We fit cameras and laser scanners to aircraft and sell the complete kit to surveying firms.
Many of their sites have no landing strip, so we need an electric fixed-wing drone that takes off and lands vertically.

1. Volume: 100 a year.
2. Payload: 2.5 kg, hung under the belly on our standard mount, four M3 threads on a 50 mm square, with a 12 V supply beside it.
3. Take-off mass with that payload: 16 kg at most, so that two people can carry it.
4. Endurance: three hours at about 20 m/s with a 1 kg camera.
5. Power: the packs our customers already charge, each 22.2 V, 33 Ah, 105 x 215 x 72 mm and 3.5 kg, with an EC8 plug. How many is up to you. They are changed in the field without tools.
6. Wing span: 3.6 m at most. The aircraft comes apart by hand, without tools, and no piece may exceed 1.8 x 1.5 m, for a van.
7. Strength: gusts and turns up to 3.8 times its weight with the full payload.
8. Landing: 1 m/s descent, also on ice. It must stand upright with packs or without.
9. Sun: it is finished dark, to show against the sky, and waits in full sun. Reckon with surfaces 40 K warmer than when they were put together.
10. Safety: a person on the ground can cut every motor even if the autopilot has failed, and the aircraft must still steer.
11. Cost: 9,000 euros to make, without packs and payload, and 40,000 euros at most for moulds and fixtures.
12. Maker: a small prototype workshop for sheet, wood and metal. It has no room or staff for laminating fibre shells.

# The design

### Three hours rules out hovering

Hover draws about 50 A at 44.4 V, or 2.2 kW. Two packs hold 2 x 22.2 x 33 = 1,465 Wh, so a plain multirotor would land after 40 minutes. The wing must carry the flight, and the rotors only its two ends.

If 90% of the charge is usable and hover takes three minutes, about 1,200 Wh remain, or 400 W for three hours. With 15 W for electronics and 65% efficiency from pack to air, that gives 12.5 N of thrust at 20 m/s. An aircraft of 16.5 kg then needs a lift-to-drag ratio of 13. One pack would need a ratio above 20, and a third adds 3.5 kg to a tight mass limit. I take two, in series.

### Separate propellers for lifting and cruising

Tilting the lift rotors would save a motor. But a 26 x 8.5 inch propeller at 4,400 rpm advances only 0.216 x 73 = 16 m/s, so it can't pull at 20 m/s. A coarser one would hover worse, and tilting adds pivots. I use four fixed lift rotors and a 16 x 10 inch pusher, which advances 34 m/s at 8,000 rpm.

The lift rotors hang under two booms, 1,000 mm apart. The booms also carry the tail, clear of the pusher. A flat tailplane with two fins would need more surfaces and servos; an inverted V steers with two, and ties the booms' ends together.

### Torque at the rotors and surfaces

The load case is 18 kg: about 15.5 kg for the wired aircraft with packs, by estimate, and 2.5 kg of payload. Each lift rotor gives 80 N at full throttle, 320 N in all against 177 N of weight. The centre of gravity lies an estimated 45 mm ahead of the rotors' middle, so each front rotor hovers at about 48 N. If torque follows thrust, that is 48/80 x 2.6 = 1.6 N m, right at the motor's rating. Hover must stay short, and the windings' heat after three minutes at 18 kg has to be measured.

An aileron needs about 0.3 N m at full travel and 20 m/s, with a hinge-moment coefficient of 0.2, and a ruddervator less. The servos are rated at 0.5 N m and peak at 1.05. Servo arm and horn are both 19 mm, so the torque passes one to one.

### A wing without laminate

Span is 3,200 mm and area about 0.87 m2, which asks a lift coefficient of 0.83 at 20 m/s and 18 kg. Carbon sandwich shells would be lightest, but the workshop can't laminate, and buying them in strains the cost aim. Injection moulds for skins this long would exceed the tooling budget. So polycarbonate sheet, 0.3 mm thick and 0.4 on top of the outer panels, is formed in simple hollow moulds and bonded all over to hollowed foam half cores.

Sun asks 67e-6 x 40 = 0.27% of expansion, which the core must hold back without the skin buckling. Bending adds an estimated 0.36% on top. The upper faces should bear 0.8%, which a test panel must prove. Notches in the upper cores' webs let the pockets breathe.

Bought carbon tubes are the spars. At 3.8 g an outer wing lifts 175 N, 400 mm beyond its joint: 70 N m. The aluminium joiner, 22 mm with a 1.3 mm wall, sees 70,000/413 = 170 MPa. At the wing's feet the moment is about 220 N m before the wing's own weight relieves it, or 220,000/580 = 380 MPa in the 25 x 22.2 mm main spar alone. Half of its plies lie at 45 degrees for the booms' torque, so it needs a proof load.

### Booms full of holes

Motor leads enter and leave each boom through 12 mm holes, and clamps grip it in six places. Drilling would cut the fibres of a carbon tube, so the booms are 7075 aluminium, 25 mm with a 0.8 mm wall. The holes lie in the flanks, where vertical bending sets up little stress. A rear rotor at full thrust bends the boom with 80 x 0.375 = 30 N m, or 84 MPa. Behind the rotors, carbon tubes of 20 mm carry the tail.

### Pod, packs and landing legs

The wing sits on the pod and the payload hangs below, so the packs enter from the nose. They are strapped to a plywood sled that slides in and is held by one thumb screw. Formers, keel and trays are laser-cut plywood, which needs no moulds; the pod's skin is 0.7 mm polycarbonate.

One milled 7075 yoke joins both legs, so their moments meet in metal. A 1 m/s landing on ice bends it with an estimated 120 N m, to 290 MPa. The wing's front bolts screw into the same yoke. Fairings and wing ends are printed, which suits 100 a year.

### Power, cooling and the stop

With all five motors at their limits the aircraft draws 165 A, briefly above the 150 A main fuse. The fuse's time curve must allow that in a hot pod, or the controllers' current limits come down. A contactor in the plus lead opens by an outside switch or by the radio receiver, without a command from the autopilot. Autopilot and servos are fed from ahead of it and stay live. If the stop didn't latch, the rotors could restart beside someone who has walked up, so it holds the contactor open until a separate reset by radio.

Servos that take their commands only from the autopilot are lost with it. A change-over switch, worked by radio and stuck on top of the autopilot, therefore connects the four servos straight to the receiver. If servos and receiver were fed through the autopilot, a fault there could disable the steering and the radio cut together, so the switch feeds both from the regulator's 7.4 V.

Two scoops ram 6 l/s past the controllers, and 180 W warm that air by 180/(1.2 x 1,005 x 0.006) = 25 K. A fan keeps air moving in hover. Motor leads run inside wing and booms; only short tails show at the sealed plugs beneath the wing.

### Building it and taking it apart

Formers, yoke and electrics are joined first, and the pod halves close over them. Legs follow, then the centre wing with its booms, the outer wings, the tail and the sled. Propellers go on last.

In the field, spring plungers free the outer wings and threaded collars free the tail. Toggle latches hold the nose and the saddle over the wing. Six screws release the rear deck, for the pusher's motor.

### Check against the brief

- **Volume, 100 a year:** to be tested; bonding in the moulds sets the pace.
- **Payload mount:** met; four M3 posts on a 50 mm square, with a 12 V socket.
- **Mass, 16 kg with 2.5 kg of payload:** missed, at about 18 kg. My budget was 13 kg without payload, and sheet, foam and plywood outweigh it. Only about 0.5 kg of payload stays within 16 kg. I see no cheap way to take 2 kg out of 8.5 kg of aircraft without packs: would you accept 18 kg, or should I have bought sandwich shells priced?
- **Three hours with 1 kg:** to be tested; first the drag, with legs and stopped rotors, has to be summed against the ratio of 13.
- **Packs:** met; two of the given size, changed without tools.
- **Span:** met, 3.2 m of the 3.6 m allowed.
- **Van:** met; outer wings and tail come off by hand, and the largest piece is 1.57 x 1.33 m with its blades along the booms, against 1.8 x 1.5 m.
- **3.8 g:** to be tested, above all the main spar. The saddle's sides may lift about 3 mm, which is unsolved: they need stiffer ribs or a catch each.
- **Landing at 1 m/s:** to be tested, once the carbon leg tubes are worked out; they take most of the yoke's moment.
- **Standing:** met by estimate; the skids reach 193 mm behind the rotors' middle, and the centre of gravity without packs lies about 110 mm behind it.
- **Sun:** to be tested on a panel.
- **Motor stop:** met in flight on the wing. The cut takes neither command nor supply from the autopilot, and through the change-over switch the aircraft then glides under control even if the autopilot has failed. In hover the surfaces have no airflow to steer by, and the cut drops the aircraft. That case stays open: would you accept it with nobody beneath, or should I add a second flight controller, to land by radio instead?
- **Cost:** not costed. Formed sheet, laser-cut plywood and bought tubes serve it, but parts and labour must be priced against 9,000 euros, and moulds and fixtures against 40,000, before release.
- **No laminated shells:** met; cloth is bonded on only as a tape over the belly's seam and as hinge strips.

Skin moulds should wait for your answer on mass.

design.py (build123d, millimetres) builds the pieces and their assembly, and ends with product, the parts list, where each made piece names the folder of its shop programs. Its other words: bodies: what moves as one, the first standing still; joins: how the copies of a body hold; joints: a tree, each at 0 in the pose drawn; loops: pins that close a linkage; cables: drawn only; order: each copy with the way it comes from, and how far; show: about six seconds of the product at work; carries: the load of its use; yearly: how many are made in a year; spec: the ratings, loads, sizes and flows of such a product; drives: what moves each axis; tools: tool points with their payload; balances: it walks, flies, swims or balances. Part 1 of 5:

FILE: design.py
"""Electric VTOL aircraft with four lift rotors, a pusher and an inverted-V tail on two booms.

x runs along the right wing, y forward, z up; the origin is on the floor under the middle of the lift rotors.
"""

import functools
import math
from bisect import bisect
from collections import namedtuple

from build123d import *


# ---------------------------------------------------------------- sizes
SKIN, CROWN = 0.3, 0.4  # wings, tail and control surfaces, as drawn into the mould; the top of the outer panels
POD_WALL, COVER_WALL, COVER_PLAY = 0.7, 0.5, 0.3  # nose, decks and saddle are covers
GLUE, BOND, SEAM = 0.1, 0.16, 0.09  # bond lines: between flat faces, under a skin, and to each side of a seam
RIB_INSET, FORMER_INSET, KEEL_INSET = SKIN + BOND, POD_WALL + BOND, POD_WALL + GLUE / 2
NOSE_INSET, LAP_INSET = COVER_WALL + BOND, COVER_WALL + COVER_PLAY
WING_INSET, CROWN_INSET = RIB_INSET + GLUE / 2, CROWN + BOND + GLUE / 2  # of the wing's ribs
JOGGLE, LEDGE, DECK_LAP, LAP_NOTCH, ROUTED_R = 8.5, 1, 12, 19, 2.6  # the pod's rim and the decks' ends step in by one wall, and lap under what lies on them
BELLY_TAPE, SPINE_DEEP, SEAT_DEEP, ROOT_NOSE = 20, 5, 5, 11  # over the seam of the belly, and behind those of nose and saddle
SADDLE_RIB_X, SADDLE_BOWS_Y, BOW_DEEP, SEAT_AFT, SADDLE_RIB_AFT = 123.5, (110, -100), 11, 40, 65  # the saddle's frame; how far seat and rib run on behind the hinge line
SKIRT, RUN_OUT = 1.5, 70  # the moulds go on so far past the trim line, and past the joint of the nose
HINGE_PLY, THIN_PLY, PLY, THICK_PLY = 1, 1.5, 3, 4

# Wing. Wing and pod are drawn about the chord plane, which is also the seam between pod and decks.
SPAN, WING_Z, INCIDENCE, DIHEDRAL = 3200, 325, 3, 3.6
NOSE_Y, HINGE_Y, TAIL_Y = 145, -60, -157  # leading edge, aileron hinge and trailing edge at the root
HINGE_ROOT, HINGE_TIP, UNDER = 15, 9.7, 0.48  # height of the upper surface at the hinge; depth of the lower one as its share
SADDLE_X, STUB_X, CENTRE_END, KINK = 130, 83, 662, 666
ROOT_BLEND, ROOT_FILLET = [(40, 34), (65, 31), (STUB_X, 22), (98, 8), (112, 2), (SADDLE_X, 0), (140, 0)], 16  # x and more chord at each edge; size of the fillet on top
PANEL_START, PANEL_END = 33, 924  # along the outer wing, from the kink
TIP = (SPAN / 2 - KINK) / math.cos(math.radians(DIHEDRAL))
PLANFORM = [(0, 145, -155), (33, 145, -155), (235, 134, -153), (485, 114, -149), (685, 88, -142), (835, 44, -132), (900, 8, -125), (940, -24, -120)]
SPAR, SPAR_D, SPAR_BORE = (50, 6), 25, 22.2  # y, z
REAR_SPAR, REAR_SPAR_D = (-42, 4), 12
JOINER_D, JOINER_WALL, JOINER_LEG, JOINER_BEND = 22, 1.3, 165, 100
OUTER_SPAR, OUTER_SPAR_D = (100, 540), 19  # bonded in the joiner's bore, with a line of 0.2
TIP_SPAR, TIP_SPAR_D, TIP_SPAR_ENDS = (-22, 2.7), 8, (400, 917)
ROOT_RIB_X, TIP_LAP = SADDLE_X + PLY / 2, 16
CABLE_WAY, CABLE_WAY_SIZE = (1, 7), (62, 19)
WING_PLUG, PLUG_D, PLUG_LONG, PLUG_FLANGE = (-24, 6), 10, 14, 1
LOCK_D, LOCK_LONG, LOCK_AT, PIN_D, PIN_GROOVE, PLUNGER_D, PLUNGER_HOLE = 18, 18, 9, 8, 4.4, 4, 9
FOOT_X, FOOT_THICK, FOOT_EAR, FOOT_WALL, WING_BOLTS, WING_BOLT_HOLE = 65, 10, 6.5, 4, (95, -65), 5.5

# Foam cores. Each is an upper and a lower half, a thin face on webs, and a skin is bonded all over that face. Together they bear 0.8% of shortening
# on top of the wing and 0.35% elsewhere before they buckle; the sun asks 0.27% in 40 K, and on top the wing's bending 0.36% more at 3.8 g.
CORE_FACE, THIN_FACE, WEB, NOSE_WEB, CORE_TAIL = 2.4, 1.7, 3, 9, (-141, -118)  # the face on top of the wing, behind its curved nose, and elsewhere; y where the core ends, and its pockets
POCKET_R, CHANNEL_R, NOSE_CUT = 3, 2.55, 0.125  # the cores stop 3 short of the leading edge
CENTRE_WEBS, CENTRE_CROSS = (-85, -49.5, -5, 36, 64, 100), (295,)
OUTER_WEBS, OUTER_CROSS = (-27.5, 5.5, 96), (156, 280, 410, 530, 670, 795)  # two more webs flank the spar
TAIL_WEBS, TAIL_CROSS = (41, 78.5), (230, 395)
VENT_WIDE, VENT_LONG, VENT_SHARE, VENT_Y = 6, 10, 0.45, (-8, 22)  # notches in the upper halves' webs let every pocket breathe: size, share of the web's height, y in the cross webs of outer wing and tail
SLOT_WIDE, SLOT_LONG = 10, 150  # the control surfaces' cores are slotted right through
PHASE_LANES, LANE_WIDE, LANE_TOP, BOOM_PLUG_X = (23, -12), 6, 13, 463  # y of the leads to the front and rear motors
PHASE_D, PHASE_LONG, PHASE_FLANGE, PHASE_STUB, PHASE_RING, PHASE_OUTLET = 20, 22, (24, 1.5), 7, 25, 17  # sealed motor connector with a coupling ring M20 x 1

# Control surfaces and their linkages
HINGE_GAP, TAPE_WIDE, TAPE_THICK, TOP_SHEET = 0.3, 14, 0.3, 0.3
PIVOT_LUG, PIVOT_LUG_D, PIVOT_EYE_D, PIVOT_D, PIVOT_LONG = (1.2, 6.2), 6.4, 5.6, 2, 8  # a pin through the horn takes the pushrod's force
AILERON_TRAVEL, RUDDERVATOR_TRAVEL = 20, 25
ARM, PUSHROD, HORN_THICK, LINK_HOLE = 19, 62, 2, 2.1  # arm and horn are alike: a parallelogram
SERVO_REACH = 11  # from the arm's plane to the rib that carries the servo
SERVO_CASE, SERVO_WIDE, SERVO_HOLES = (-7, 23), 10, (-11, 27)  # 30 x 10 wing servo
AILERON_SERVO_Z = 11
AILERON_RIBS = (2.6, 912)

# Pod: y, half width, top, bottom, fullness
POD = [(-670, 26, 23, -26, 2), (-600, 42, 24, -38, 2.1), (-500, 66, 25, -59, 2.4), (-350, 87, 27, -78, 2.5), (-200, 96, 32, -91, 2.5), (0, 101, 45, -114, 2.5),
       (200, 101, 30, -143, 2.5), (355, 96, 11, -161, 2.5), (480, 81, -10, -168, 2.4), (580, 63, -43, -160, 2.3), (640, 37, -83, -143, 2.1), (666, 0, -118, -118, 2)]
POD_TAIL, SADDLE_REAR, SADDLE_FRONT, NOSE_JOINT, NOSE_TIP = -660, -235, 235, 355, POD[-1][0]
NOSE_FORMER_Y, LEG_FORMER_Y, STOP_FORMER_Y, HATCH_FORMER_Y, TAIL_FORMER_Y, FIREWALL_Y = NOSE_JOINT - PLY / 2, 85, -35, -240, -430, -602
DECK_TOP, DECK_REAR, TRAY_TOP, SHELF_TOP = -14, -77, -95, -55
TRAY_HALF, TRAY_FRONT, TRAY_SCREW_Y, KEEL_FRONT, SHELF_HALF = 58, 484, 473, 570, 48
PACK, PACKS_Y, PACK_STOP = (105, 215, 72), (105, 349), (50, 12)
STRAPS_Y, STRAP_WIDE, STRAP_THICK, STRAP_SLOT_X = (45, 170, 285, 410), 20, 1.2, 43
GIRDER_HIGH, GIRDER_TENONS, TENON_LONG = 22, (90, 140, 227, 336, 445), 20  # 4.8 N m from a hanging pack is 10 MPa in the sled's two girders
BUCKLE, TUNNEL_HALF, LEAD_LANE = (4.5, 24, 10), 61.5, 69  # above the girders the tunnel is wider, for the straps' buckles and, at the nose former, the packs' leads
MAIN_WIRE, CLIP_AT, CLIP_SIZE, CLIP_WALL = 6.5, (336, -40), (18, 17), 1  # y, z where the leads of a pack are clipped to a girder
PACK_SOCKET_AT, SOCKET_EARS, SOCKET_FLANGE = (70, -90), 35, (10, 2)  # x, z in the nose former
PAYLOAD_Y, PAYLOAD_PITCH, PAYLOAD_SOCKET_AT = 35, 50, (10, 228)  # the payload hangs under the centre of gravity
PAYLOAD_HOLES = (PAYLOAD_Y - PAYLOAD_PITCH / 2, PAYLOAD_Y + PAYLOAD_PITCH / 2)
RAIL_THICK, RAIL_END, RAIL_DEEP, RAIL_THREAD, POST_LONG = 5, 4, 12, 7, 30
DOWELS = (87, -75)
HATCH_LATCHES, NOSE_LATCH_Z, BAIL, BAIL_WIRE, BAIL_BOW, BAIL_STRETCH = (205, -205), -59, 23, 1.2, 4, 0.3
DECK_SCREWS_Y, SKIN_HOLE = (-270, -415, -570), 3.2  # the rear deck comes off, for the pusher's motor and the units behind the wing
NUT_HOLE, NUT_SPIGOT, NUT_BASE, NUT_HIGH = 4.3, 0.8, (13, 5.2), 2  # the nuts behind the skin are bonded in their holes
ANTENNA_AT, ANTENNA_LONG = (-498, 102), 200  # y, degrees round the section
ANTENNA_HOLE, ANTENNA_PAD_D, ANTENNA_PAD_SEAT = 6.5, 36, 3.2  # the pad's flat face lies so far under the deck's outside
AIR_INLET, AIR_INLET_D, SCOOP_X = (-58, -48), 32, 92  # y, z of the hole under a scoop on each flank, ahead of the controllers
SCOOP = [(-98, 9, -41, -55, 2), (-82, 18, -32, -64, 2.2), (-58, 27, -27, -69, 2.4), (-20, 29, -26, -70, 2.4)]  # about SCOOP_X
FAN, FAN_HIGH, FAN_HOLES, FAN_Z, TAIL_WIRES = 50, 10, 40, -18, (41, -38)  # in the tail former; x, z where the leads pass beside it
BUTTON_AT, BUTTON_D = (-110, -27), 12  # y, z
PITOT_AT, PITOT_OUT, PITOT_ENDS = (118, -33), 14.5, (-24, 67)  # y, z of its mast on the left side; the probe stands so far off the skin
STATIC_AT, STATIC_D = (-345, -25), 5  # y, z of a static port on each flank, well behind the wing's field
BOARD_Y, BOARD_SIZE, BOARD_CORNER, BOARD_HOLES, BOARD_HOLE_D, BOARD_THICK, STANDOFF = -178, (88, 84), 4, (78, 74), 3.2, 1.6, 10
MAIN_SOCKET, MOTOR_SOCKETS = (0, 26), [(14, -12), (-14, -12), (32, -12), (-32, -12), (0, -28)]
MAIN_PINS, MAIN_HOLE, XT60_PINS, XT60_HOLE = 13.5, 5.2, 7.2, 4.5  # pitch and holes of the EC8 and XT60 connectors
CONTROLLER, CONTROLLER_EAR, CONTROLLER_FLANGE = (34, 72, 18), (12.5, 31.5), 2
LIFT_CONTROLLERS_AT, PUSHER_CONTROLLER_AT = [(x, y) for y in (-116, -196) for x in (64, -64)], (26, -330)  # on the shelf, in the air from the scoops
REGULATOR_SOCKET, SENSE_SOCKET, REGULATOR_AT, RADIO_AT = (-24, -33), (24, -35), (-24, -300), (-24, -375)
PUSHER_Z, PUSHER_PCD, PUSHER_SEAT, PUSHER_HUB, SPINNER_D, SPINNER_LONG = -2, 30, 60, 12, 38, 28

# Legs
LEG_TOP, LEG_SPLAY, LEG_SPLIT, LEG_TUBE_D = (70, -57.5), 25, 71, 14
YOKE_THICK, YOKE_WEB, YOKE_SCREW, SOCKET_DEEP = 17, 2.5, (66, -103), 34  # one yoke ties both legs; landing at 1 m/s on ice bends it with 120 N m, to 290 MPa
LEG_FORMERS_Y = (LEG_FORMER_Y, LEG_FORMER_Y + YOKE_THICK + PLY)  # the yoke is bonded between the two
TEE_FLATS, TEE_BEVEL, TEE_LONG, TEE_HIGH = 17, 5, 46, 38  # a heel that lands first bends a tee with 50 N m, to 200 MPa
SKID_D, SKID_ENDS, SKID_FOOT_D = 14, (100, -305), 20  # long enough at the rear for the aircraft to stand without its packs

# Booms and rotors
BOOM_X, BOOM_Z, BOOM_D, BOOM_WALL, BOOM_ENDS = 500, 298, 25, 0.8, (503, -585)
ROTOR_Y, MOTOR_D, MOTOR_HIGH, MOTOR_PCD, PROP_HUB, PROP_SCREWS = 455, 68, 27, 32, 8, 20
CLAMP_WIDE, CLAMP_THICK, CLAMP_HIGH, CLAMP_SCREWS = 41, 7, 14.5, 34
CAP_BAND, CLAMP_EAR = 4, 9.5  # two screws of 830 N stress a cap to 170 MPa at most
CROSS_PIN_D, CROSS_PIN_LONG, CAP_FACE = 2, 30, 1.5  # a clamp's base lies on a pin through the boom, which sets it level; its cap stays clear of the pin
MOTOR_CLAMPS, WING_CLAMPS, BOOM_RIB_THICK, BOOM_RIB_THREAD, PLATE_THICK = 38, (110, -80), 5, 8, 3
BOOM_RIBS = (BOOM_X - CLAMP_SCREWS / 2, BOOM_X + CLAMP_SCREWS / 2)
CROSS_PINS_Y = (ROTOR_Y + MOTOR_CLAMPS, WING_CLAMPS[1], -ROTOR_Y - MOTOR_CLAMPS)
LEAD_HOLE_D, MOTOR_LEAD = 12, (27, 12)  # the phases come down on a motor so far inboard and ahead of its axis
LEAD_HOLES = (*(y + 1.5 for y in PHASE_LANES), ROTOR_Y + MOTOR_LEAD[1], MOTOR_LEAD[1] - ROTOR_Y)
PARKED = (7, 3, -12, 2)  # front right, front left, rear right, rear left; degrees off the boom
PUSHER_PARKED, CONING = 14, 0.028
LIFT_BLADE = [(10, 22, 7, 0), (36, 28, 6, 8), (65, 46, 5, 19), (100, 58, 5, 19), (150, 56, 4.5, 13), (220, 43, 3.5, 9), (290, 28, 2.2, 7), (322, 20, 1.6, 6), (331, 10, 1, 6)]  # radius, chord, thickness, angle
PUSHER_BLADE = [(10, 20, 10, 0), (30, 20, 8, 20), (55, 28, 6, 34), (90, 34, 4.5, 25), (140, 29, 3.2, 16), (182, 19, 2, 12), (204, 7, 1, 11)]
FRONT_FAIRING = [(-110, 14.5, 14.5, -14.5, 2), (-82, 18, 16, -17, 2.2), (-45, 30, 18.5, -25, 2.9), (0, 38, 20, -27, 3), (45, 30, 18, -26, 2.9), (70, 16, 2, -20, 2.3), (86, 3, -8, -13, 2)]
REAR_FAIRING = [(-95, 14.5, 14.5, -14.5, 2), (-74, 17, 15.5, -17, 2.2), (-45, 30, 18, -25, 2.9), (0, 38, 19, -27, 3), (45, 30, 18, -25, 2.9), (74, 17, 15.5, -17, 2.2), (95, 14.5, 14.5, -14.5, 2)]
SHELL_WALL = 0.9
FAIRING_SCREWS, FAIRING_SEAT = (7, 47), 2
COLLAR_THREAD, COLLAR_PITCH, COLLAR_D, COLLAR_LONG, THREAD_LONG, PILOT_D, FLANGE_D, FLANGE_THICK = 28, 1, 33, 32, 14, 20, 25, 4
TAIL_BOOM_D, TAIL_BOOM_END = 20, -1060

# Tail, drawn about the hinge line; x runs down the panel to the boom at 0
TAIL_HINGE_Y, TAIL_SLOPE, TAIL_NOSE, TAIL_AFT, TAIL_HIGH = -1125, 34, 125, 63, 5.8
APEX_R, APEX_STUB, TAIL_FOOT, FOOT_EDGE = 40, 14, 72, 0.5  # the last is half the trailing edge of the foot
TAIL_TOP = BOOM_X / math.cos(math.radians(TAIL_SLOPE)) - APEX_R * math.tan(math.radians(TAIL_SLOPE)) - APEX_STUB
TAIL_LONG = TAIL_TOP - TAIL_FOOT
TAIL_BLEND = [(-5, 185, 40), (3, 184, 47), (12, 176, 53), (24, 158, 59), (42, 139, 63), (60, 127, 63), (TAIL_FOOT, TAIL_NOSE, TAIL_AFT)]  # from the boom, nose, aft
TAIL_SPAR_Y, TAIL_SPAR_D, TAIL_SPAR_ENDS = 85, 10, (13, 22)
TAIL_LEAD_Y = 18
RUDDERVATOR_LONG = TAIL_LONG + SERVO_REACH - 1
RUDDERVATOR_RIBS = (AILERON_RIBS[0], RUDDERVATOR_LONG - AILERON_RIBS[0])

Foil = namedtuple("Foil", "nose hinge tail high slope under sweep", defaults=(0,))
WING_SLOPE = HINGE_ROOT / (HINGE_Y - TAIL_Y)
ROOT_FOIL = Foil(NOSE_Y, HINGE_Y, TAIL_Y, HINGE_ROOT, WING_SLOPE, UNDER)
TAIL_FOIL = Foil(TAIL_NOSE, 0, -TAIL_AFT, TAIL_HIGH, (TAIL_HIGH - TOP_SHEET) / TAIL_AFT, 1)
HINGE_DROP = (HINGE_ROOT - HINGE_TIP) / (TIP - PANEL_START)
HORN_AT = PANEL_START - SERVO_REACH
AILERON_LONG = TIP - HORN_AT

# ---------------------------------------------------------------- frames
WING = Pos(0, 0, WING_Z) * Rot(INCIDENCE, 0, 0)
RAISED = Pos(KINK, 0, SPAR[1]) * Rot(0, -DIHEDRAL, 0) * Pos(0, 0, -SPAR[1])
OUTER = WING * RAISED
AILERON_HINGE = OUTER * Pos(PANEL_START, HINGE_Y, HINGE_ROOT) * Rot(0, math.degrees(math.atan(HINGE_DROP)), 0) * Pos(-SERVO_REACH, 0, 0)
AILERON = AILERON_HINGE * Rot(math.degrees(math.atan(WING_SLOPE)), 0, 0)
TAIL = Pos(BOOM_X, TAIL_HINGE_Y, BOOM_Z) * Rot(0, TAIL_SLOPE, 0)
RUDDERVATOR_HINGE = TAIL * Pos(SERVO_REACH - TAIL_FOOT, 0, TAIL_HIGH)
RUDDERVATOR = RUDDERVATOR_HINGE * Rot(math.degrees(math.atan(TAIL_FOIL.slope)), 0, 0)
LEG_IN_POD = Pos(LEG_TOP[0], sum(LEG_FORMERS_Y) / 2, LEG_TOP[1]) * Rot(0, -LEG_SPLAY, 0)
LEG = WING * LEG_IN_POD
LEG_LONG = (LEG.position.Z - SKID_FOOT_D / 2) / (math.cos(math.radians(LEG_SPLAY)) * math.cos(math.radians(INCIDENCE)))
STRUT = Location(Plane(LEG.position, Vector(0, 1, 0).cross(Plane(LEG).z_dir), Plane(LEG).z_dir))  # about the leg's tube, in line with the skid
SKID = Pos((LEG * Pos(0, 0, -LEG_LONG)).position)
TEE = Location(Plane(SKID.position, (0, 1, 0), Plane(STRUT).x_dir))  # x along the skid, y up the leg, which leans by TEE_LEAN
TEE_LEAN = 90 - Plane(LEG).z_dir.get_angle(Vector(0, -1, 0))
ROTORS = [Pos(x, y, BOOM_Z) for y in (ROTOR_Y, -ROTOR_Y) for x in (BOOM_X, -BOOM_X)]
PUSHER = WING * Pos(0, FIREWALL_Y - THICK_PLY / 2, PUSHER_Z) * Rot(90, 0, 0)
COLLAR = Pos(BOOM_X, BOOM_ENDS[1], BOOM_Z) * Rot(90, 0, 0)
BOARD = WING * Pos(0, BOARD_Y, SHELF_TOP + STANDOFF)
ACROSS, FACING = Location(Plane.YZ), Location(Plane.XZ)  # a flat piece stands as a rib, or as a former
BASE, HANG = (Align.CENTER, Align.CENTER, Align.MIN), (Align.CENTER, Align.CENTER, Align.MAX)


def pair(*places, own="x"):
    """The places on the right, then their mirror images on the left, for a piece that is symmetric across its own x, y or z, or has a twin mirrored in x."""
    left = []
    for place in places:
        p = Plane(place)
        o, x, z = (Vector(-v.X, v.Y, v.Z) for v in (p.origin, p.x_dir, p.z_dir))
        left.append(Location(Plane(o, -x if own == "x" else x, -z if own == "z" else z)))
    return [*places, *left]


def at(place, *point):
    return (place * Pos(*point)).position


def way(place, *direction):
    return at(place, *direction) - place.position


def lengthwise(point, normal):
    """A frame on a skin, with its x toward the nose."""
    return Location(Plane(point, Vector(0, 1, 0) - normal * normal.Y, normal))


def steps(first, last, count):
    return [first + (last - first) * k / (count - 1) for k in range(count)]


def smooth(rows, x):
    """The row at x, on curves that pass through the given rows and never overshoot them."""
    rates = [[(v - u) / (b[0] - a[0]) for u, v in zip(a, b)] for a, b in zip(rows, rows[1:])]
    slopes = [rates[0], *([2 * p * q / (p + q) if p * q > 0 else 0 for p, q in zip(a, b)] for a, b in zip(rates, rates[1:])), rates[-1]]
    k = min(max(bisect([r[0] for r in rows], x) - 1, 0), len(rows) - 2)
    h = rows[k + 1][0] - rows[k][0]
    t = (x - rows[k][0]) / h
    return [(1 + 2 * t) * (1 - t) ** 2 * a + t * (1 - t) ** 2 * h * p + t * t * (3 - 2 * t) * b + t * t * (t - 1) * h * q for a, b, p, q in zip(rows[k], rows[k + 1], slopes[k], slopes[k + 1])][1:]


def lines(*points):
    return [Edge.make_line(a, b) for a, b in zip(points, points[1:])]


def spline(points, closed=False):
    return Edge.make_spline([Vector(p) for p in points], periodic=closed, parameters=list(range(len(points) + closed)))


def block(x=(-2000, 2000), y=(-2000, 2000), z=(-2000, 2000)):
    return Solid.make_box(x[1] - x[0], y[1] - y[0], z[1] - z[0], Plane((x[0], y[0], z[0])))


def bar(d, start, end):
    start, end = Vector(start), Vector(end)
    return Solid.make_cylinder(d / 2, (end - start).length, Plane(start, z_dir=end - start))


def twin(piece):
    return mirror(piece, Plane.YZ)


def window(x, y, wide, high, r=0):
    """A rectangle about (x, y), for cutting out."""
    with BuildSketch() as sketch:
        with Locations((x, y)):
            RectangleRounded(wide, high, r) if r else Rectangle(wide, high)
    return sketch.sketch


# ---------------------------------------------------------------- aerofoils
def naca(s):
    return 5 * (0.2969 * s**0.5 - 0.126 * s - 0.3516 * s**2 + 0.2843 * s**3 - 0.1036 * s**4)


def contour(foil, side, inset=0.0, short=0.0, start=0.0):
    """(y, z) of the upper (1) or lower (-1) surface, from the leading edge to short of the hinge, where it has the foil's height and slope."""
    share = 1 if side > 0 else foil.under
    front, chord, high, slope = foil.nose - foil.hinge, foil.nose - foil.tail, foil.high * share, foil.slope * share
    rate = (naca(front / chord + 1e-4) - naca(front / chord - 1e-4)) / 2e-4 / chord
    full = (-slope - 4 * high / front) / (rate - 4 * naca(front / chord) / front)
    height = lambda d: full * naca(d / chord) + (high - full * naca(front / chord)) * (d / front) ** 4
    points = []
    for t in steps(start, 1, 13):
        d = (front - short) * t * t
        angle = math.atan2(height(d + 1e-3) - height(d - 1e-3), 2e-3) if t else math.pi / 2
        points.append((foil.nose - d - inset * math.sin(angle) * math.hypot(1, foil.sweep), side * (height(d) - inset * math.cos(angle))))
    return points


def surface(x, foil, side, inset=0.0, short=None, floor=SEAM):
    """The edges of one surface at x, and its two ends. Without short, it runs on straight behind the hinge, down to floor."""
    points = [Vector(x, y, z) for y, z in contour(foil, side, inset, short or 0)]
    points[0] = Vector(x, points[0].Y, side * SEAM)
    if short is not None:
        return [spline(points)], points[0], points[-1]
    slope = foil.slope * (1 if side > 0 else foil.under)
    end = Vector(x, points[-1].Y - (abs(points[-1].Z) - floor) / slope, side * floor)
    return [spline(points), *lines(points[-1], end)], points[0], end


def skin_section(x, foil, side, short=None, thick=SKIN):
    outer, a, b = surface(x, foil, side, 0, short)
    inner, c, d = surface(x, foil, side, thick, short)
    return Wire([*outer, *lines(b, d), *inner[::-1], *lines(c, a)])


def half_section(x, foil, side, inset=0.0, short=None, skirt=SKIRT):
    """All that lies between one surface and a plane a little past the chord plane."""
    edges, a, b = surface(x, foil, side, inset, short, -skirt)
    under = [Vector(x, b.Y - 0.6, -side * skirt)] * (short is not None)
    return Wire([*edges, *lines(b, *under, Vector(x, a.Y + 0.05, -side * skirt), a)])


def profile(foil, inset=0.0, end=None, top=None):
    """The whole section as a flat face (x forward, y up), cut off at end; the flanks behind the hinge are straight. top is another inset for the upper surface."""
    end = foil.hinge if end is None else end
    upper, lower = (contour(foil, side, deep, max(end - foil.hinge, 0)) for side, deep in ((1, top or inset), (-1, inset)))
    sides, edges = [], []
    for side, points in ((1, upper), (-1, upper[:1] + lower[1:])):
        edges.append(spline(points))
        last = points[-1]
        if end < foil.hinge:
            last = (end, last[1] - side * foil.slope * (1 if side > 0 else foil.under) * (last[0] - end))
            edges += lines(points[-1], last)
        sides.append(last)
    return Face(Wire(edges + lines(*sides)))


def hollow(foil, wall):
    """A smaller foil, for the room in a printed piece."""
    return foil._replace(nose=foil.nose - 4 * wall, high=foil.high - wall * 2 / (1 + foil.under), under=(foil.high * foil.under - wall) / (foil.high - wall))


def outer_foil(u):
    nose, tail = smooth(PLANFORM, u)
    return Foil(nose, HINGE_Y, tail - 2, HINGE_ROOT - HINGE_DROP * (u - PANEL_START), WING_SLOPE, UNDER, nose - smooth(PLANFORM, u + 1)[0])


def blend_foil(x):
    more = smooth(ROOT_BLEND, x)[0]
    return Foil(NOSE_Y + more, HINGE_Y, TAIL_Y - more, HINGE_ROOT, HINGE_ROOT / (HINGE_Y - TAIL_Y + more), UNDER, more - smooth(ROOT_BLEND, x + 1)[0])


def outer_stations(past=0.0):
    return [PANEL_START - past + (PANEL_END - PANEL_START + 2 * past) * (0.4 * t + 0.6 * math.sin(t * math.pi / 2)) for t in steps(0, 1, 17)]


def vee(chord, depth, bevel, inset=0.0, top=-TOP_SHEET - 1.5 * GLUE):
    """Front, keel and trailing corner (y, z) of a control surface under its flat top. The bevel leaves room to swing down."""
    rim, front = -TOP_SHEET - 1.5 * GLUE, math.tan(math.radians(bevel))
    back = (chord - HINGE_GAP) / (depth + rim) - front
    a, c = -HINGE_GAP - inset * math.hypot(1, front), -chord + inset * math.hypot(1, back)
    keel = (c - a) / (front + back)
    return [(a + front * (top - rim), top), (a + front * keel, rim + keel), (c - back * (top - rim), top)]


def aileron_vee(x, *args):
    foil = outer_foil(HORN_AT + x)
    return vee(HINGE_Y - foil.tail - 1, 1.33 * foil.high, AILERON_TRAVEL + math.degrees(math.atan(WING_SLOPE)) + 2, *args)


def ruddervator_vee(*args):
    return vee(TAIL_AFT, 1.8 * TAIL_HIGH, RUDDERVATOR_TRAVEL + math.degrees(math.atan(TAIL_FOIL.slope)) + 2, *args)


def polygon(x, points):
    return Wire.make_polygon([(x, y, z) for y, z in points])


# ---------------------------------------------------------------- pod and fairing bodies
def oval(y, half, top, bottom, full, angle):
    c, s = math.cos(math.radians(angle)), math.sin(math.radians(angle))
    r = (abs(c) ** full + abs(s) ** full) ** (-1 / full)
    return Vector(half * r * c, y, (top + bottom) / 2 + (top - bottom) / 2 * r * s)


def pod_row(y):
    """Rows are blended over the root of the distance from the tip, which makes the nose round."""
    return smooth([(-math.sqrt(NOSE_TIP - r[0]), *r[1:]) for r in POD], -math.sqrt(NOSE_TIP - y))


def on_body(row, y, angle):
    """A point of the body that row(y) gives, and its outward normal."""
    here = row(y)
    point = oval(y, *here, angle)
    around = oval(y, *here, angle + 0.1) - oval(y, *here, angle - 0.1)
    along = oval(y + 0.02, *row(y + 0.02), angle) - oval(y - 0.02, *row(y - 0.02), angle)
    return point, along.cross(around).normalized()


def inside(row, y, angle, inset):
    point, n = on_body(row, y, angle)
    return point - Vector(n.X, 0, n.Z) * (inset / (n.X**2 + n.Z**2))


def ring(row, y, inset=0.0):
    return [inside(row, y, 225 + 15 * k, inset) for k in range(24)]


def lofted(row, stations, inset=0.0):
    return Solid.make_loft([Wire([spline(ring(row, y, inset), True)]) for y in stations])


POD_STATIONS = steps(POD[0][0], NOSE_JOINT + RUN_OUT, 29)


def nose_stations(inset=0.0):
    return [NOSE_TIP - u * u for u in steps(math.sqrt(NOSE_TIP - NOSE_JOINT + RUN_OUT), math.sqrt(0.1 + 1.15 * inset), 24)]


@functools.cache
def pod_body(inset=0.0):
    return lofted(pod_row, POD_STATIONS, inset)


@functools.cache
def nose_body(inset=0.0):
    return lofted(pod_row, nose_stations(inset), inset)


def solve(f, low, high):
    """Where f changes its sign."""
    for _ in range(30):
        middle = (low + high) / 2
        low, high = (middle, high) if f(middle) * f(low) > 0 else (low, middle)
    return low


def pod_angle(y, z):
    return solve(lambda a: oval(y, *pod_row(y), a).Z - z, -90, 90)


def former_face(y, thick, inset=FORMER_INSET):
    """The inside of the pod as a flat face, clear of the skin on both faces of the former."""
    both = zip(ring(pod_row, y - thick / 2, inset), ring(pod_row, y + thick / 2, inset))
    centre = Vector(0, y, sum(pod_row(y)[1:3]) / 2)
    return Face(Wire([spline([(p.X, p.Z) for p in (min(two, key=lambda q: (q - centre).length) for two in both)], True)]))


def joggle_relief(y, thick):
    """What a former gives up to the pod's stepped rim, and to the deck above it."""
    return [window(0, JOGGLE / 2 - 0.8, 300, JOGGLE + 2.2) - former_face(y, thick, LAP_INSET + FORMER_INSET + GLUE), window(0, 50, 300, 100) - former_face(y, thick, LAP_INSET)]


def fillet_rise(x, y, z):
    """How far the fillet against the pod lifts the point (x, y, z) of the wing's upper surface."""
    half, top, bottom, full = pod_row(y)
    share = min(x / half, 0.9)
    rest = 1 - share**full
    hump = (top + bottom) / 2 + (top - bottom) / 2 * (rest ** (1 / full) - (x / half - share) * share ** (full - 1) * rest ** (1 / full - 1))
    into = max(hump - z + ROOT_FILLET + 1.5, 0)
    rise = into**2 / (4 * ROOT_FILLET) if into < 2 * ROOT_FILLET else into - ROOT_FILLET
    return 0.8 * rise * math.tanh(max(z, 0) / 6)


def root_section(x, inset):
    foil, skirt = blend_foil(x), 4 + inset
    front = contour(foil, 1, inset)
    y, z = front[-1]
    points = [Vector(x, p, q + fillet_rise(x, p, q + inset)) for p, q in front + [(y - (z - h) / foil.slope, h) for h in steps(z, -skirt, 6)[1:]]]
    upper = Edge.make_spline(points, parameters=[*range(len(front)), *(len(front) - 1 + 0.85 * k for k in range(1, 6))])
    return Wire([upper, *lines(points[-1], Vector(x, points[0].Y + 0.05, -skirt), points[0])])


@functools.cache
def saddle_body(inset=0.0):
    """The hump over the wing, with the wing's roots blended into it."""
    past = 4 + 2 * inset
    root = Solid.make_loft([root_section(x, inset) for x in steps(40, SADDLE_X + 6, 13)])
    hump = lofted(pod_row, steps(SADDLE_REAR - past, SADDLE_FRONT + past, 13), inset)
    return hump.fuse(root, root.mirror(Plane.YZ))


def rim_notches():
    """Where the wing's underside passes through the side of the pod, and where the decks' laps cross its rim."""
    foil, top = blend_foil(STUB_X), JOGGLE + 4
    points = contour(foil, -1, -0.8)
    end, out = (foil.tail - 1, -0.7), foil.tail - 9
    wing = Face(Wire([spline(points), *lines(points[-1], end, (out, 1), (out, top), (points[0][0], top), points[0])]))
    wing = wing.fillet_2d(ROUTED_R, [v for v in wing.vertices() if abs(v.X - out) + abs(v.Y - 1) < 0.01])
    return [wing, *(window(y, top / 2, LAP_NOTCH, top, ROUTED_R).face() for y in (SADDLE_FRONT - DECK_LAP / 2 + 0.5, SADDLE_REAR + DECK_LAP / 2 - 0.5))]


LATCH_PIVOT, KEEPER_WIRE, KEEPER_SCREW = (-4, 3.2), (-10, 2.2), 1  # x, z of the bail's ends on latch and keeper; x of the keeper's screw


def latch_places(spot, start, reach):
    """Latch, bail and keeper along a line spot(t) of the skin: the keeper stands a little further off than the shut bail reaches, so that its bows are stretched."""
    def frame(t):
        point, normal = spot(t)
        run = spot(t + reach / 100)[0] - point
        return Location(Plane(point + normal * GLUE / 2, run - normal * run.dot(normal), normal))

    latch = frame(start)
    pivot = at(latch, LATCH_PIVOT[0], 0, LATCH_PIVOT[1])
    wire = lambda t: at(frame(t), KEEPER_WIRE[0], 0, KEEPER_WIRE[1])
    t = solve(lambda t: (wire(t) - pivot).length - BAIL - BAIL_STRETCH, start + reach / 3, start + reach)
    run = wire(t) - pivot
    return latch, Location(Plane(pivot, run, run.cross(way(latch, 0, 1, 0)))), frame(t)


LATCHES = [latch_places(lambda t, y=y: on_body(pod_row, y, t), pod_angle(y, -9.5), 30) for y in HATCH_LATCHES]
LATCHES.append(latch_places(lambda t: on_body(pod_row, t, pod_angle(NOSE_JOINT, NOSE_LATCH_Z)), NOSE_JOINT - 11, 40))
LATCH_SEATS, KEEPER_SEATS = [k[0] for k in LATCHES], [k[2] * Pos(KEEPER_SCREW, 0, 0) for k in LATCHES]
DECK_SEATS = [Location(Plane(point, z_dir=normal)) for point, normal in (on_body(pod_row, y, pod_angle(y, JOGGLE / 2 + 0.2)) for y in DECK_SCREWS_Y)]


def screw_holes(seats, d=NUT_HOLE):
    return [(seat.position, way(seat, 0, 0, -1), d) for seat in seats]


def on_flank(y, z):
    """Point and inward way on the pod's right side."""
    point, normal = on_body(pod_row, y, pod_angle(y, z))
    return point, -normal


def drilled_pod_holes():
    """Point, way and diameter of the holes in the right half: the leg's tube, the inlet for cooling air, the static port, the ways for the payload's posts, and the screws of latches and rear deck."""
    leg = solve(lambda s: oval(0, *pod_row(LEG_IN_POD.position.Y), pod_angle(LEG_IN_POD.position.Y, at(LEG_IN_POD, 0, 0, -s).Z)).X - at(LEG_IN_POD, 0, 0, -s).X, 0, 60)
    return [(at(LEG_IN_POD, 0, 0, -leg), way(LEG_IN_POD, 0, 0, 1), LEG_TUBE_D + 1), (*on_flank(*AIR_INLET), AIR_INLET_D), (*on_flank(*STATIC_AT), STATIC_D + 0.2),
            *((Vector(PAYLOAD_PITCH / 2, y, pod_row(y)[2]), Vector(0, 0, 1), 7) for y in PAYLOAD_HOLES), *screw_holes(LATCH_SEATS + DECK_SEATS)]


def drilled_wing_holes():
    """The same for the right lower skin of the centre wing: the booms' lugs and sockets, and the panel lock's plunger."""
    back, up = WING.inverse(), way(WING.inverse(), 0, 0, 1)
    lugs = [(at(back, BOOM_X + s * CLAMP_SCREWS / 2, y, BOOM_Z + 19), up, 13) for y in WING_CLAMPS for s in (1, -1)]
    sockets = [(Vector(BOOM_PLUG_X, y, -10), Vector(0, 0, 1), PHASE_D + 0.5) for y in PHASE_LANES]
    return [*lugs, *sockets, (Vector(CENTRE_END - LOCK_AT, REAR_SPAR[0], -8), Vector(0, 0, 1), PLUNGER_HOLE)]


def bores(holes):
    return [bar(d, p - v * 6, p + v * 8) for p, v, d in holes]


# ---------------------------------------------------------------- pod skins
@functools.cache
def make_pod_right():
    """Saddle and decks stand on the ledge of its rim, and lie against the lip above it."""
    side, long = (SEAM, 200), (POD_TAIL, NOSE_JOINT - 2 * GLUE)
    with BuildPart() as part:
        add(pod_body() & block(side, long, (-200, 0)))
        add(pod_body(LAP_INSET) & block(side, long, (0, JOGGLE)))
        add(pod_body(POD_WALL) & block(z=(-200, -LEDGE)), mode=Mode.SUBTRACT)
        add(pod_body(LAP_INSET + POD_WALL), mode=Mode.SUBTRACT)
        under = next(f for f in part.faces().filter_by(Plane.XY) if abs(f.center().Z + LEDGE) < 0.01)
        chamfer(under.edges().sort_by(SortBy.LENGTH)[-2:].sort_by(Axis.X)[0], LAP_INSET - GLUE, LEDGE / 2, reference=under)
        for notch in rim_notches():
            extrude(Plane.YZ * notch, 200, dir=(1, 0, 0), mode=Mode.SUBTRACT)
        add(bores(drilled_pod_holes()), mode=Mode.SUBTRACT)
    return part.part


def drilled_panel_holes():
    """In the left half only: for the arming switch under the wing, the payload's socket and the pitot's mast."""
    spots = on_body(pod_row, BUTTON_AT[0], 180 - pod_angle(*BUTTON_AT)), on_body(pod_row, *PAYLOAD_SOCKET_AT), on_body(pod_row, PITOT_AT[0], 180 - pod_angle(*PITOT_AT))
    return [(point, -normal, BUTTON_D + 0.2) for point, normal in spots]


def make_pod_left():
    with BuildPart() as part:
        add(twin(make_pod_right()))
        add(bores(drilled_panel_holes()), mode=Mode.SUBTRACT)
    return part.part


def make_air_scoop_right():
    """Faces forward, and rams cooling air in through the hole under it"""
    row, stations = lambda y: smooth(SCOOP, y), steps(SCOOP[0][0], SCOOP[-1][0], 14)
    with BuildPart() as part:
        with Locations((SCOOP_X, 0, 0)):
            add(lofted(row, stations))
            add(lofted(row, [*stations[1:-1], stations[-1] + 1], SHELL_WALL), mode=Mode.SUBTRACT)
        add(lofted(pod_row, steps(SCOOP[0][0] - 20, 0, 5), -BOND), mode=Mode.SUBTRACT)
    return part.part


def make_air_scoop_left():
    return twin(make_air_scoop_right())


def drilled_nose_holes():
    return screw_holes(KEEPER_SEATS[2:])


@functools.cache
def make_nose_right():
    with BuildPart() as part:
        add(nose_body() & block((SEAM, 200), (NOSE_JOINT + 2 * GLUE, 700)))
        add(nose_body(COVER_WALL), mode=Mode.SUBTRACT)
        add(bores(drilled_nose_holes()), mode=Mode.SUBTRACT)
    return part.part


def make_nose_left():
    return twin(make_nose_right())


def make_nose_spine():
    """Both halves of the nose are bonded on it, from the ring right round the tip"""
    def edge(inset, side):
        """The skin's line at the spine's flank, above (1) or below (-1), moved inward."""
        stations = [NOSE_TIP - u * u for u in steps(0, math.sqrt(NOSE_TIP - NOSE_JOINT + SPINE_DEEP), 21)[1:]]
        skin = (on_body(pod_row, y, side * math.degrees(math.acos(THICK_PLY / 2 / pod_row(y)[0]))) for y in stations)
        return [(NOSE_TIP - inset - GLUE, POD[-1][2]), *((p.Y - inset * n.Y, p.Z - inset * n.Z) for p, n in skin)]

    outer, inner = ([edge(inset, side) for side in (1, -1)] for inset in (NOSE_INSET + GLUE / 4, NOSE_INSET + SPINE_DEEP))
    with BuildSketch() as sketch:
        with BuildLine():
            for points in outer + inner:
                for k in range(0, len(points) - 1, 2):
                    ThreePointArc(*points[k:k + 3])
            for a, b in zip(outer, inner):
                Line(a[-1], b[-1])
        make_face()
        add(window(0, 0, 2 * (NOSE_JOINT + PLY + GLUE), 400), mode=Mode.SUBTRACT)
    return flat(sketch.sketch, THICK_PLY)


BELLY_TAPE_ENDS = (POD_TAIL + 10, NOSE_JOINT - 5)


def make_belly_tape():
    """Glass cloth, laid in epoxy over the seam of the pod's halves"""
    with BuildPart() as part:
        add(pod_body(-TAPE_THICK - GLUE / 2) & block((-BELLY_TAPE / 2, BELLY_TAPE / 2), BELLY_TAPE_ENDS, (-200, -15)))
        add(pod_body(-GLUE / 2), mode=Mode.SUBTRACT)
    return part.part


FRONT_DECK, REAR_DECK = (SADDLE_FRONT + 3 * GLUE, NOSE_JOINT - 2 * GLUE, SADDLE_FRONT - DECK_LAP), (SADDLE_REAR - 3 * GLUE, POD_TAIL, SADDLE_REAR + DECK_LAP)  # y of the step, the far end and the lap's end


def deck_skin(step, end, lap):
    behind = step + math.copysign(COVER_WALL, end)
    with BuildPart() as part:
        add(pod_body() & block(y=sorted((step, end)), z=(SEAM, 100)))
        add(pod_body(LAP_INSET) & block(y=sorted((step, lap)), z=(SEAM, 100)))
        add(pod_body(COVER_WALL) & block(y=sorted((behind, 2 * end))), mode=Mode.SUBTRACT)
        add(pod_body(LAP_INSET + COVER_WALL), mode=Mode.SUBTRACT)
        fillet(part.edges().filter_by(lambda e: abs(e.center().Y - behind) < 0.01 and e.length > 20).sort_by(SortBy.LENGTH)[0], COVER_WALL)
    return part.part


def mirrored_holes(holes):
    return [(Vector(-p.X, p.Y, p.Z), Vector(-v.X, v.Y, v.Z), d) for p, v, d in holes]


def make_front_deck():
    return deck_skin(*FRONT_DECK)


def drilled_deck_holes():
    point, normal = on_body(pod_row, *ANTENNA_AT)
    screws = screw_holes(DECK_SEATS, SKIN_HOLE)
    return [(point, -normal, ANTENNA_HOLE), *screws, *mirrored_holes(screws)]  # the first is for an SMA bulkhead


def make_rear_deck():
    with BuildPart() as part:
        add(deck_skin(*REAR_DECK))
        add(bores(drilled_deck_holes()), mode=Mode.SUBTRACT)
    return part.part


def make_antenna_pad():
    """Bonded under the rear deck, it spreads the antenna's moment and gives its nut a flat seat. z = 0 is the deck's outside"""
    with BuildPart() as part:
        with Locations((0, 0, -ANTENNA_PAD_SEAT)):
            Cylinder(ANTENNA_PAD_D / 2, ANTENNA_PAD_SEAT + 1, align=BASE)
        add(ANTENNA.inverse() * WING * pod_body(NOSE_INSET), mode=Mode.INTERSECT)
        Hole(ANTENNA_HOLE / 2 + GLUE)
    return part.part


def drilled_saddle_holes():
    return screw_holes(KEEPER_SEATS[:2]) + mirrored_holes(screw_holes(KEEPER_SEATS[:2]))


def make_saddle():
    with BuildPart() as part:
        add(saddle_body() & block((-SADDLE_X + 2 * GLUE, SADDLE_X - 2 * GLUE), (SADDLE_REAR + GLUE, SADDLE_FRONT - GLUE), (SEAM, 100)))
        add(saddle_body(COVER_WALL), mode=Mode.SUBTRACT)
        add(bores(drilled_saddle_holes()), mode=Mode.SUBTRACT)
    return part.part


def saddle_edge(inset, aft):
    """A band under the wing's upper surface, at the saddle's side."""
    top, under = (contour(ROOT_FOIL, 1, inset + deep)[4:] for deep in (0, SEAT_DEEP))
    ends = [(y - aft, z - aft * WING_SLOPE) for y, z in (top[-1], under[-1])]
    with BuildSketch() as sketch:
        with BuildLine():
            add([spline(top), spline(under), *lines(top[-1], *ends, under[-1]), *lines(under[0], top[0])])
        make_face()
    return sketch.sketch


def make_saddle_seat():
    """A ledge on the root rib, for the saddle's side"""
    return flat(saddle_edge(LAP_INSET, SEAT_AFT), THICK_PLY)


def make_saddle_rib():
    """Bonded under the saddle's side, just inside the seat; with the bows it keeps that side down against the wing's suction"""
    return flat(saddle_edge(NOSE_INSET + GLUE / 2, SADDLE_RIB_AFT), PLY)


def saddle_bow(y):
    """Bonded across the saddle from rib to rib, clear of the skin on both faces"""
    def height(x):
        return min(saddle_body(COVER_WALL).find_intersection_points(Axis((x, face, 100), (0, 0, -1)))[0][0].Z for face in about(y, PLY)) - BOND

    half = [(x, height(x)) for x in steps(0, SADDLE_RIB_X - PLY / 2 - GLUE, 31)]
    top = [(-x, z) for x, z in half[:0:-1]] + half
    under = [(x, z - BOW_DEEP) for x, z in top[::3]]
    with BuildSketch() as sketch:
        with BuildLine():
            add([spline(top), spline(under), *lines(top[-1], under[-1]), *lines(under[0], top[0])])
        make_face()
    return flat(sketch.sketch, PLY)


def make_front_saddle_bow():
    return saddle_bow(SADDLE_BOWS_Y[0])


def make_rear_saddle_bow():
    return saddle_bow(SADDLE_BOWS_Y[1])


def make_root_nose_right():
    """Fills the leading edge of the wing's root, behind the seam between lower skin and saddle"""
    def nose(x):
        foil = blend_foil(x)
        short = foil.nose - foil.hinge - ROOT_NOSE
        upper, lower = ([Vector(x, y, z) for y, z in contour(foil, side, inset + GLUE / 2, short)] for side, inset in ((1, LAP_INSET), (-1, RIB_INSET)))
        back = [upper[-1], upper[-1] + Vector(0, -1, -1), lower[-1] + Vector(0, -1, 1), lower[-1]]
        return Face(Wire([spline(upper), *lines(*back), spline(lower[::-1]), *lines(lower[0], upper[0])]))

    with BuildPart() as part:
        loft([nose(x) for x in steps(STUB_X + 9, SADDLE_X - GLUE, 6)])
    return part.part


def make_root_nose_left():
    return twin(make_root_nose_right())


# ---------------------------------------------------------------- wing and tail skins
def make_centre_upper_skin():
    half = (CENTRE_END - SADDLE_X) / 2 - GLUE
    with BuildPart() as part:
        loft([Face(skin_section(x, ROOT_FOIL, 1)) for x in steps(-half, half, 5)])
    return part.part


def make_centre_lower_skin_right():
    with BuildPart() as part:
        loft([Face(skin_section(x, blend_foil(x), -1)) for x in steps(STUB_X, SADDLE_X, 6)])
        extrude(Face(skin_section(SADDLE_X, ROOT_FOIL, -1)), CENTRE_END - GLUE - SADDLE_X, dir=(1, 0, 0))
        add(bores(drilled_wing_holes()), mode=Mode.SUBTRACT)
    return part.part


def make_centre_lower_skin_left():
    return twin(make_centre_lower_skin_right())


def outer_skin(side):
    with BuildPart() as part:
        loft([Face(skin_section(u, outer_foil(u), side, HINGE_GAP, CROWN if side > 0 else SKIN)) for u in outer_stations(-GLUE)])
    return part.part


def make_outer_upper_skin_right():
    return outer_skin(1)


def make_outer_upper_skin_left():
    return twin(outer_skin(1))


def make_outer_lower_skin_right():
    return outer_skin(-1)


def make_outer_lower_skin_left():
    return twin(outer_skin(-1))


def make_tail_skin():
    with BuildPart() as part:
        extrude(Face(skin_section(GLUE - TAIL_LONG / 2, TAIL_FOIL, 1, HINGE_GAP)), TAIL_LONG - 2 * GLUE, dir=(1, 0, 0))
    return part.part


def aileron_stations(past=0.0):
    return steps(HORN_THICK / 2 + 2 * GLUE - past, AILERON_LONG + past, 9)


def make_aileron_shell_right():
    with BuildPart() as part:
        loft([Face(polygon(x, aileron_vee(x) + aileron_vee(x, SKIN)[::-1])) for x in aileron_stations()])
    return part.part


def make_aileron_shell_left():
    return twin(make_aileron_shell_right())


def make_ruddervator_shell():
    half = RUDDERVATOR_LONG / 2 - HORN_THICK / 2
    with BuildPart() as part:
        extrude(Face(polygon(-half, ruddervator_vee() + ruddervator_vee(SKIN)[::-1])), 2 * half, dir=(1, 0, 0))
    return part.part


def flat(sketch, thick):
    """A piece cut from sheet, lying about z = 0."""
    with BuildPart() as part:
        extrude(sketch, thick / 2, both=True)
    return part.part


def make_aileron_top():
    edge = [(x, aileron_vee(x)[2][0]) for x in aileron_stations()]
    with BuildSketch() as sketch:
        with BuildLine():
            Spline(*edge)
            Polyline(edge[-1], (edge[-1][0], -HINGE_GAP), (edge[0][0], -HINGE_GAP), edge[0])
        make_face()
    return flat(sketch.sketch, TOP_SHEET)


def strip(long, wide, thick):
    with BuildSketch() as sketch:
        Rectangle(long, wide)
    return flat(sketch.sketch, thick)


def make_ruddervator_top():
    return strip(RUDDERVATOR_LONG - HORN_THICK, TAIL_AFT - HINGE_GAP, TOP_SHEET)

def make_aileron_hinge():
    return strip(PANEL_END - PANEL_START - 2, TAPE_WIDE, TAPE_THICK)


def make_ruddervator_hinge():
    return strip(TAIL_LONG - 2, TAPE_WIDE, TAPE_THICK)


# ---------------------------------------------------------------- ribs and spars
RIB_END = HINGE_GAP + HINGE_PLY + 2 * GLUE  # ribs and cores stop at the hinge spar


def make_centre_rib():
    with BuildSketch() as sketch:
        add(profile(ROOT_FOIL, WING_INSET, TAIL_Y + 20))
        with Locations(SPAR):
            Circle(SPAR_D / 2 + GLUE, mode=Mode.SUBTRACT)
        with Locations(REAR_SPAR):
            Circle(REAR_SPAR_D / 2 + GLUE, mode=Mode.SUBTRACT)
        with Locations(CABLE_WAY):
            RectangleRounded(*CABLE_WAY_SIZE, 6, mode=Mode.SUBTRACT)
        with Locations((93, 6)):
            SlotOverall(48, 22, mode=Mode.SUBTRACT)
        with Locations((-72, 3)):
            SlotOverall(34, 8, mode=Mode.SUBTRACT)
    return flat(sketch.sketch, PLY)


def make_end_rib():
    with BuildSketch() as sketch:
        add(profile(ROOT_FOIL, WING_INSET, TAIL_Y + 20))
        for place, d in ((SPAR, SPAR_D), (REAR_SPAR, LOCK_D), (WING_PLUG, PLUG_D)):
            with Locations(place):
                Circle(d / 2 + GLUE, mode=Mode.SUBTRACT)
        add([window(95, 6, 50, 20, 9), window(9, 6, 42, 22, 9), window(-74, 3, 34, 8, 3.5)], mode=Mode.SUBTRACT)
    return flat(sketch.sketch, PLY)


def servo_seat(y, z, toward):
    """The servo's window and the holes of its two screws."""
    with BuildSketch() as sketch:
        with Locations((y + toward * sum(SERVO_CASE) / 2, z)):
            Rectangle(SERVO_CASE[1] - SERVO_CASE[0] + 0.4, SERVO_WIDE + 0.4)
        with Locations([(y + toward * s, z) for s in SERVO_HOLES]):
            Circle(1.2)
    return sketch.sketch


def servo_ahead(drop):
    """How far the servo's shaft lies ahead of the hinge, when it lies so far below it."""
    return math.sqrt(PUSHROD**2 - drop**2)


def make_aileron_servo_rib():
    with BuildSketch() as sketch:
        add(profile(outer_foil(PANEL_START + PLY), WING_INSET, HINGE_Y + RIB_END, CROWN_INSET))
        add(servo_seat(HINGE_Y + servo_ahead(HINGE_ROOT - AILERON_SERVO_Z), AILERON_SERVO_Z, 1), mode=Mode.SUBTRACT)
        with Locations(SPAR):
            Circle(JOINER_D / 2 + 1.5 * GLUE, mode=Mode.SUBTRACT)
        with Locations(WING_PLUG):
            Circle(PLUG_D / 2 + 1, mode=Mode.SUBTRACT)
        add(window(95, 6, 50, 20, 9), mode=Mode.SUBTRACT)
    return flat(sketch.sketch, PLY)


def make_wing_hinge_spar():
    ends = [(u, outer_foil(u).high + WING_SLOPE * HINGE_GAP) for u in (PANEL_START + GLUE, PANEL_END)]
    with BuildSketch() as sketch:
        Polygon(*[(u, RIB_INSET - UNDER * h) for u, h in ends], *[(u, h - CROWN - BOND) for u, h in ends[::-1]], align=None)
    return flat(sketch.sketch, HINGE_PLY)


def make_tail_hinge_spar():
    return strip(TAIL_LONG - 2 * GLUE, 2 * (TAIL_HIGH + TAIL_FOIL.slope * HINGE_GAP - RIB_INSET), HINGE_PLY)


def make_tail_rib():
    with BuildSketch() as sketch:
        add(profile(TAIL_FOIL, RIB_INSET, RIB_END))
        with Locations((TAIL_SPAR_Y, 0)):
            Circle(TAIL_SPAR_D / 2 + GLUE, mode=Mode.SUBTRACT)
        with Locations((48, 0)):
            SlotOverall(48, 8, mode=Mode.SUBTRACT)
    return flat(sketch.sketch, PLY)


def make_tail_servo_rib():
    with BuildSketch() as sketch:
        add(profile(TAIL_FOIL, RIB_INSET, RIB_END))
        add(servo_seat(servo_ahead(TAIL_HIGH), 0, -1), mode=Mode.SUBTRACT)
        with Locations((TAIL_SPAR_Y, 0)):
            Circle(TAIL_SPAR_D / 2 + GLUE, mode=Mode.SUBTRACT)
        with Locations((TAIL_LEAD_Y, 0)):
            Circle(3, mode=Mode.SUBTRACT)
    return flat(sketch.sketch, PLY)


def blunt(corners, thick=1.5):
    """A control surface's section, cut off where it runs out thinner than thick."""
    a, b, c = corners
    y = c[0] + (b[0] - c[0]) * thick / (c[1] - b[1])
    return [a, (y, c[1]), (y, c[1] - thick), b]


def surface_rib(corners):
    with BuildSketch() as sketch:
        Polygon(*blunt(corners), align=None)
        fillet(sketch.vertices().sort_by(Axis.Y)[0], 2)
    return flat(sketch.sketch, PLY)


def aileron_rib(k):
    return surface_rib(aileron_vee(AILERON_RIBS[k] + PLY / 2, RIB_INSET, -TOP_SHEET - GLUE / 2))


def make_aileron_rib_a():
    return aileron_rib(0)


def make_aileron_rib_b():
    return aileron_rib(1)


def make_ruddervator_rib():
    return surface_rib(ruddervator_vee(RIB_INSET, -TOP_SHEET - GLUE / 2))


def horn(corners, slope, side):
    """The end plate of a control surface, with its horn above (1) or below (-1), and an eye on the hinge's axis."""
    angle = math.atan(slope)
    eye = (side * ARM * math.sin(angle), side * ARM * math.cos(angle))
    root = [(-3, -2), (-22, -2)] if side > 0 else [(-5, -4), (-22, -4)]
    with BuildSketch() as sketch:
        Polygon(*blunt(corners, 2), align=None)
        Polygon(*[root[0], (eye[0] + 2.5, eye[1] - side), (eye[0] - 3, eye[1]), (-12, side * 5 - 6 * (side < 0)), root[1]][::side], align=None)
        Circle(PIVOT_EYE_D / 2)
        with Locations(eye):
            Circle(3.2)
        with Locations(eye, (0, 0)):
            Circle(LINK_HOLE / 2, mode=Mode.SUBTRACT)
    return flat(sketch.sketch, HORN_THICK)


def make_aileron_horn():
    return horn(aileron_vee(0, 0.2, 0), WING_SLOPE, 1)


def make_ruddervator_horn():
    return horn(ruddervator_vee(0.2, 0), TAIL_FOIL.slope, -1)


def in_world(y, z):
    """A point of the wing's section, measured level and plumb from the boom's axis."""
    p = at(WING, 0, y, z)
    return p.Y, p.Z - BOOM_Z


def boom_rib_blank():
    """Takes both spars; its two lugs reach through the lower skin to the boom's clamps."""
    front, rear = WING_CLAMPS
    with BuildSketch() as sketch:
        Polygon((front + 4.5, CLAMP_HIGH), (front + 4.5, 36), (52, 52.5), (-42, 39.5), (rear - 4.5, 31), (rear - 4.5, CLAMP_HIGH), (rear + 4.5, CLAMP_HIGH), (rear + 4.5, 19),
                (60, 19), (front - 4.5, 24.5), (front - 4.5, CLAMP_HIGH), align=None)
        fillet(sketch.vertices().filter_by(lambda v: v.Y > CLAMP_HIGH + 1), 3)
        for place, d in ((SPAR, SPAR_D), (REAR_SPAR, REAR_SPAR_D)):
            with Locations(in_world(*place)):
                Circle(d / 2 + GLUE, mode=Mode.SUBTRACT)
        with BuildSketch(mode=Mode.SUBTRACT) as windows:
            Polygon((-73, 22.5), (-52, 22.5), (-52, 34), (-73, 30), align=None)
            Polygon((-32, 22.5), (-2, 22.5), (-2, 41.5), (-32, 37.5), align=None)
            Polygon((2, 22.5), (33, 22.5), (33, 46), (2, 42), align=None)
            Polygon((66, 23.5), (104, 28), (104, 35), (66, 45), align=None)
            fillet(windows.vertices(), 3)
    return flat(sketch.sketch, BOOM_RIB_THICK)


def make_boom_rib():
    with BuildPart() as part:
        add(boom_rib_blank())
        add([bar(3, (y, CLAMP_HIGH, 0), (y, CLAMP_HIGH + BOOM_RIB_THREAD, 0)) for y in WING_CLAMPS], mode=Mode.SUBTRACT)  # M3
        add([bar(2.5, (y, CLAMP_HIGH, 0), (y, CLAMP_HIGH + BOOM_RIB_THREAD + 2, 0)) for y in WING_CLAMPS], mode=Mode.SUBTRACT)
    return part.part


def wing_foot_blank():
    with BuildSketch() as sketch:
        with Locations((sum(WING_BOLTS) / 2, DECK_TOP + FOOT_EAR / 2)):
            Rectangle(WING_BOLTS[0] - WING_BOLTS[1] + 14, FOOT_EAR)
        add(window((SPAR[0] + REAR_SPAR[0]) / 2, DECK_TOP + FOOT_WALL + 5, SPAR[0] - REAR_SPAR[0], 10), mode=Mode.SUBTRACT)
        for (y, z), d in ((SPAR, SPAR_D), (REAR_SPAR, REAR_SPAR_D)):
            with Locations((y, z)):
                Circle(d / 2 + FOOT_WALL)
                Rectangle(d + 2 * FOOT_WALL, z - DECK_TOP, align=(Align.CENTER, Align.MAX))
                Circle(d / 2 + GLUE, mode=Mode.SUBTRACT)
        fillet(sketch.vertices().filter_by(lambda v: DECK_TOP + 1 < v.Y < DECK_TOP + FOOT_EAR + 1), 3)
    return flat(sketch.sketch, FOOT_THICK)


def make_wing_foot():
    with BuildPart() as part:
        add(wing_foot_blank())
        add([bar(WING_BOLT_HOLE, (y, DECK_TOP, 0), (y, DECK_TOP + FOOT_EAR, 0)) for y in WING_BOLTS], mode=Mode.SUBTRACT)
    return part.part


def make_wing_joiner():
    """A tube bent to the dihedral; the origin is where its two legs meet."""
    angle = math.radians(DIHEDRAL)
    with BuildPart() as part:
        with BuildLine(Plane.XZ) as path:
            FilletPolyline((-JOINER_LEG, 0), (0, 0), (JOINER_LEG * math.cos(angle), JOINER_LEG * math.sin(angle)), radius=JOINER_BEND)
        with BuildSketch(Plane.YZ.offset(-JOINER_LEG)):
            Circle(JOINER_D / 2)
            Circle(JOINER_D / 2 - JOINER_WALL, mode=Mode.SUBTRACT)
        sweep(path=path.line)
    return part.part


def turned(outline):
    """A solid of revolution about z from (radius, z)."""
    with BuildPart() as part:
        with BuildSketch(Plane.XZ):
            Polygon(*outline, align=None)
        revolve(axis=Axis.Z)
    return part.part


EDGE = 0.5  # lead-in of spigots and bores
PIN_OUT, PIN_IN, PIN_FIT, PIN_LEAD, GROOVE_WIDE, PIN_HEAD = 16, 12, 0.05, 1.5, PLUNGER_D + 0.8, (11, 1.5)
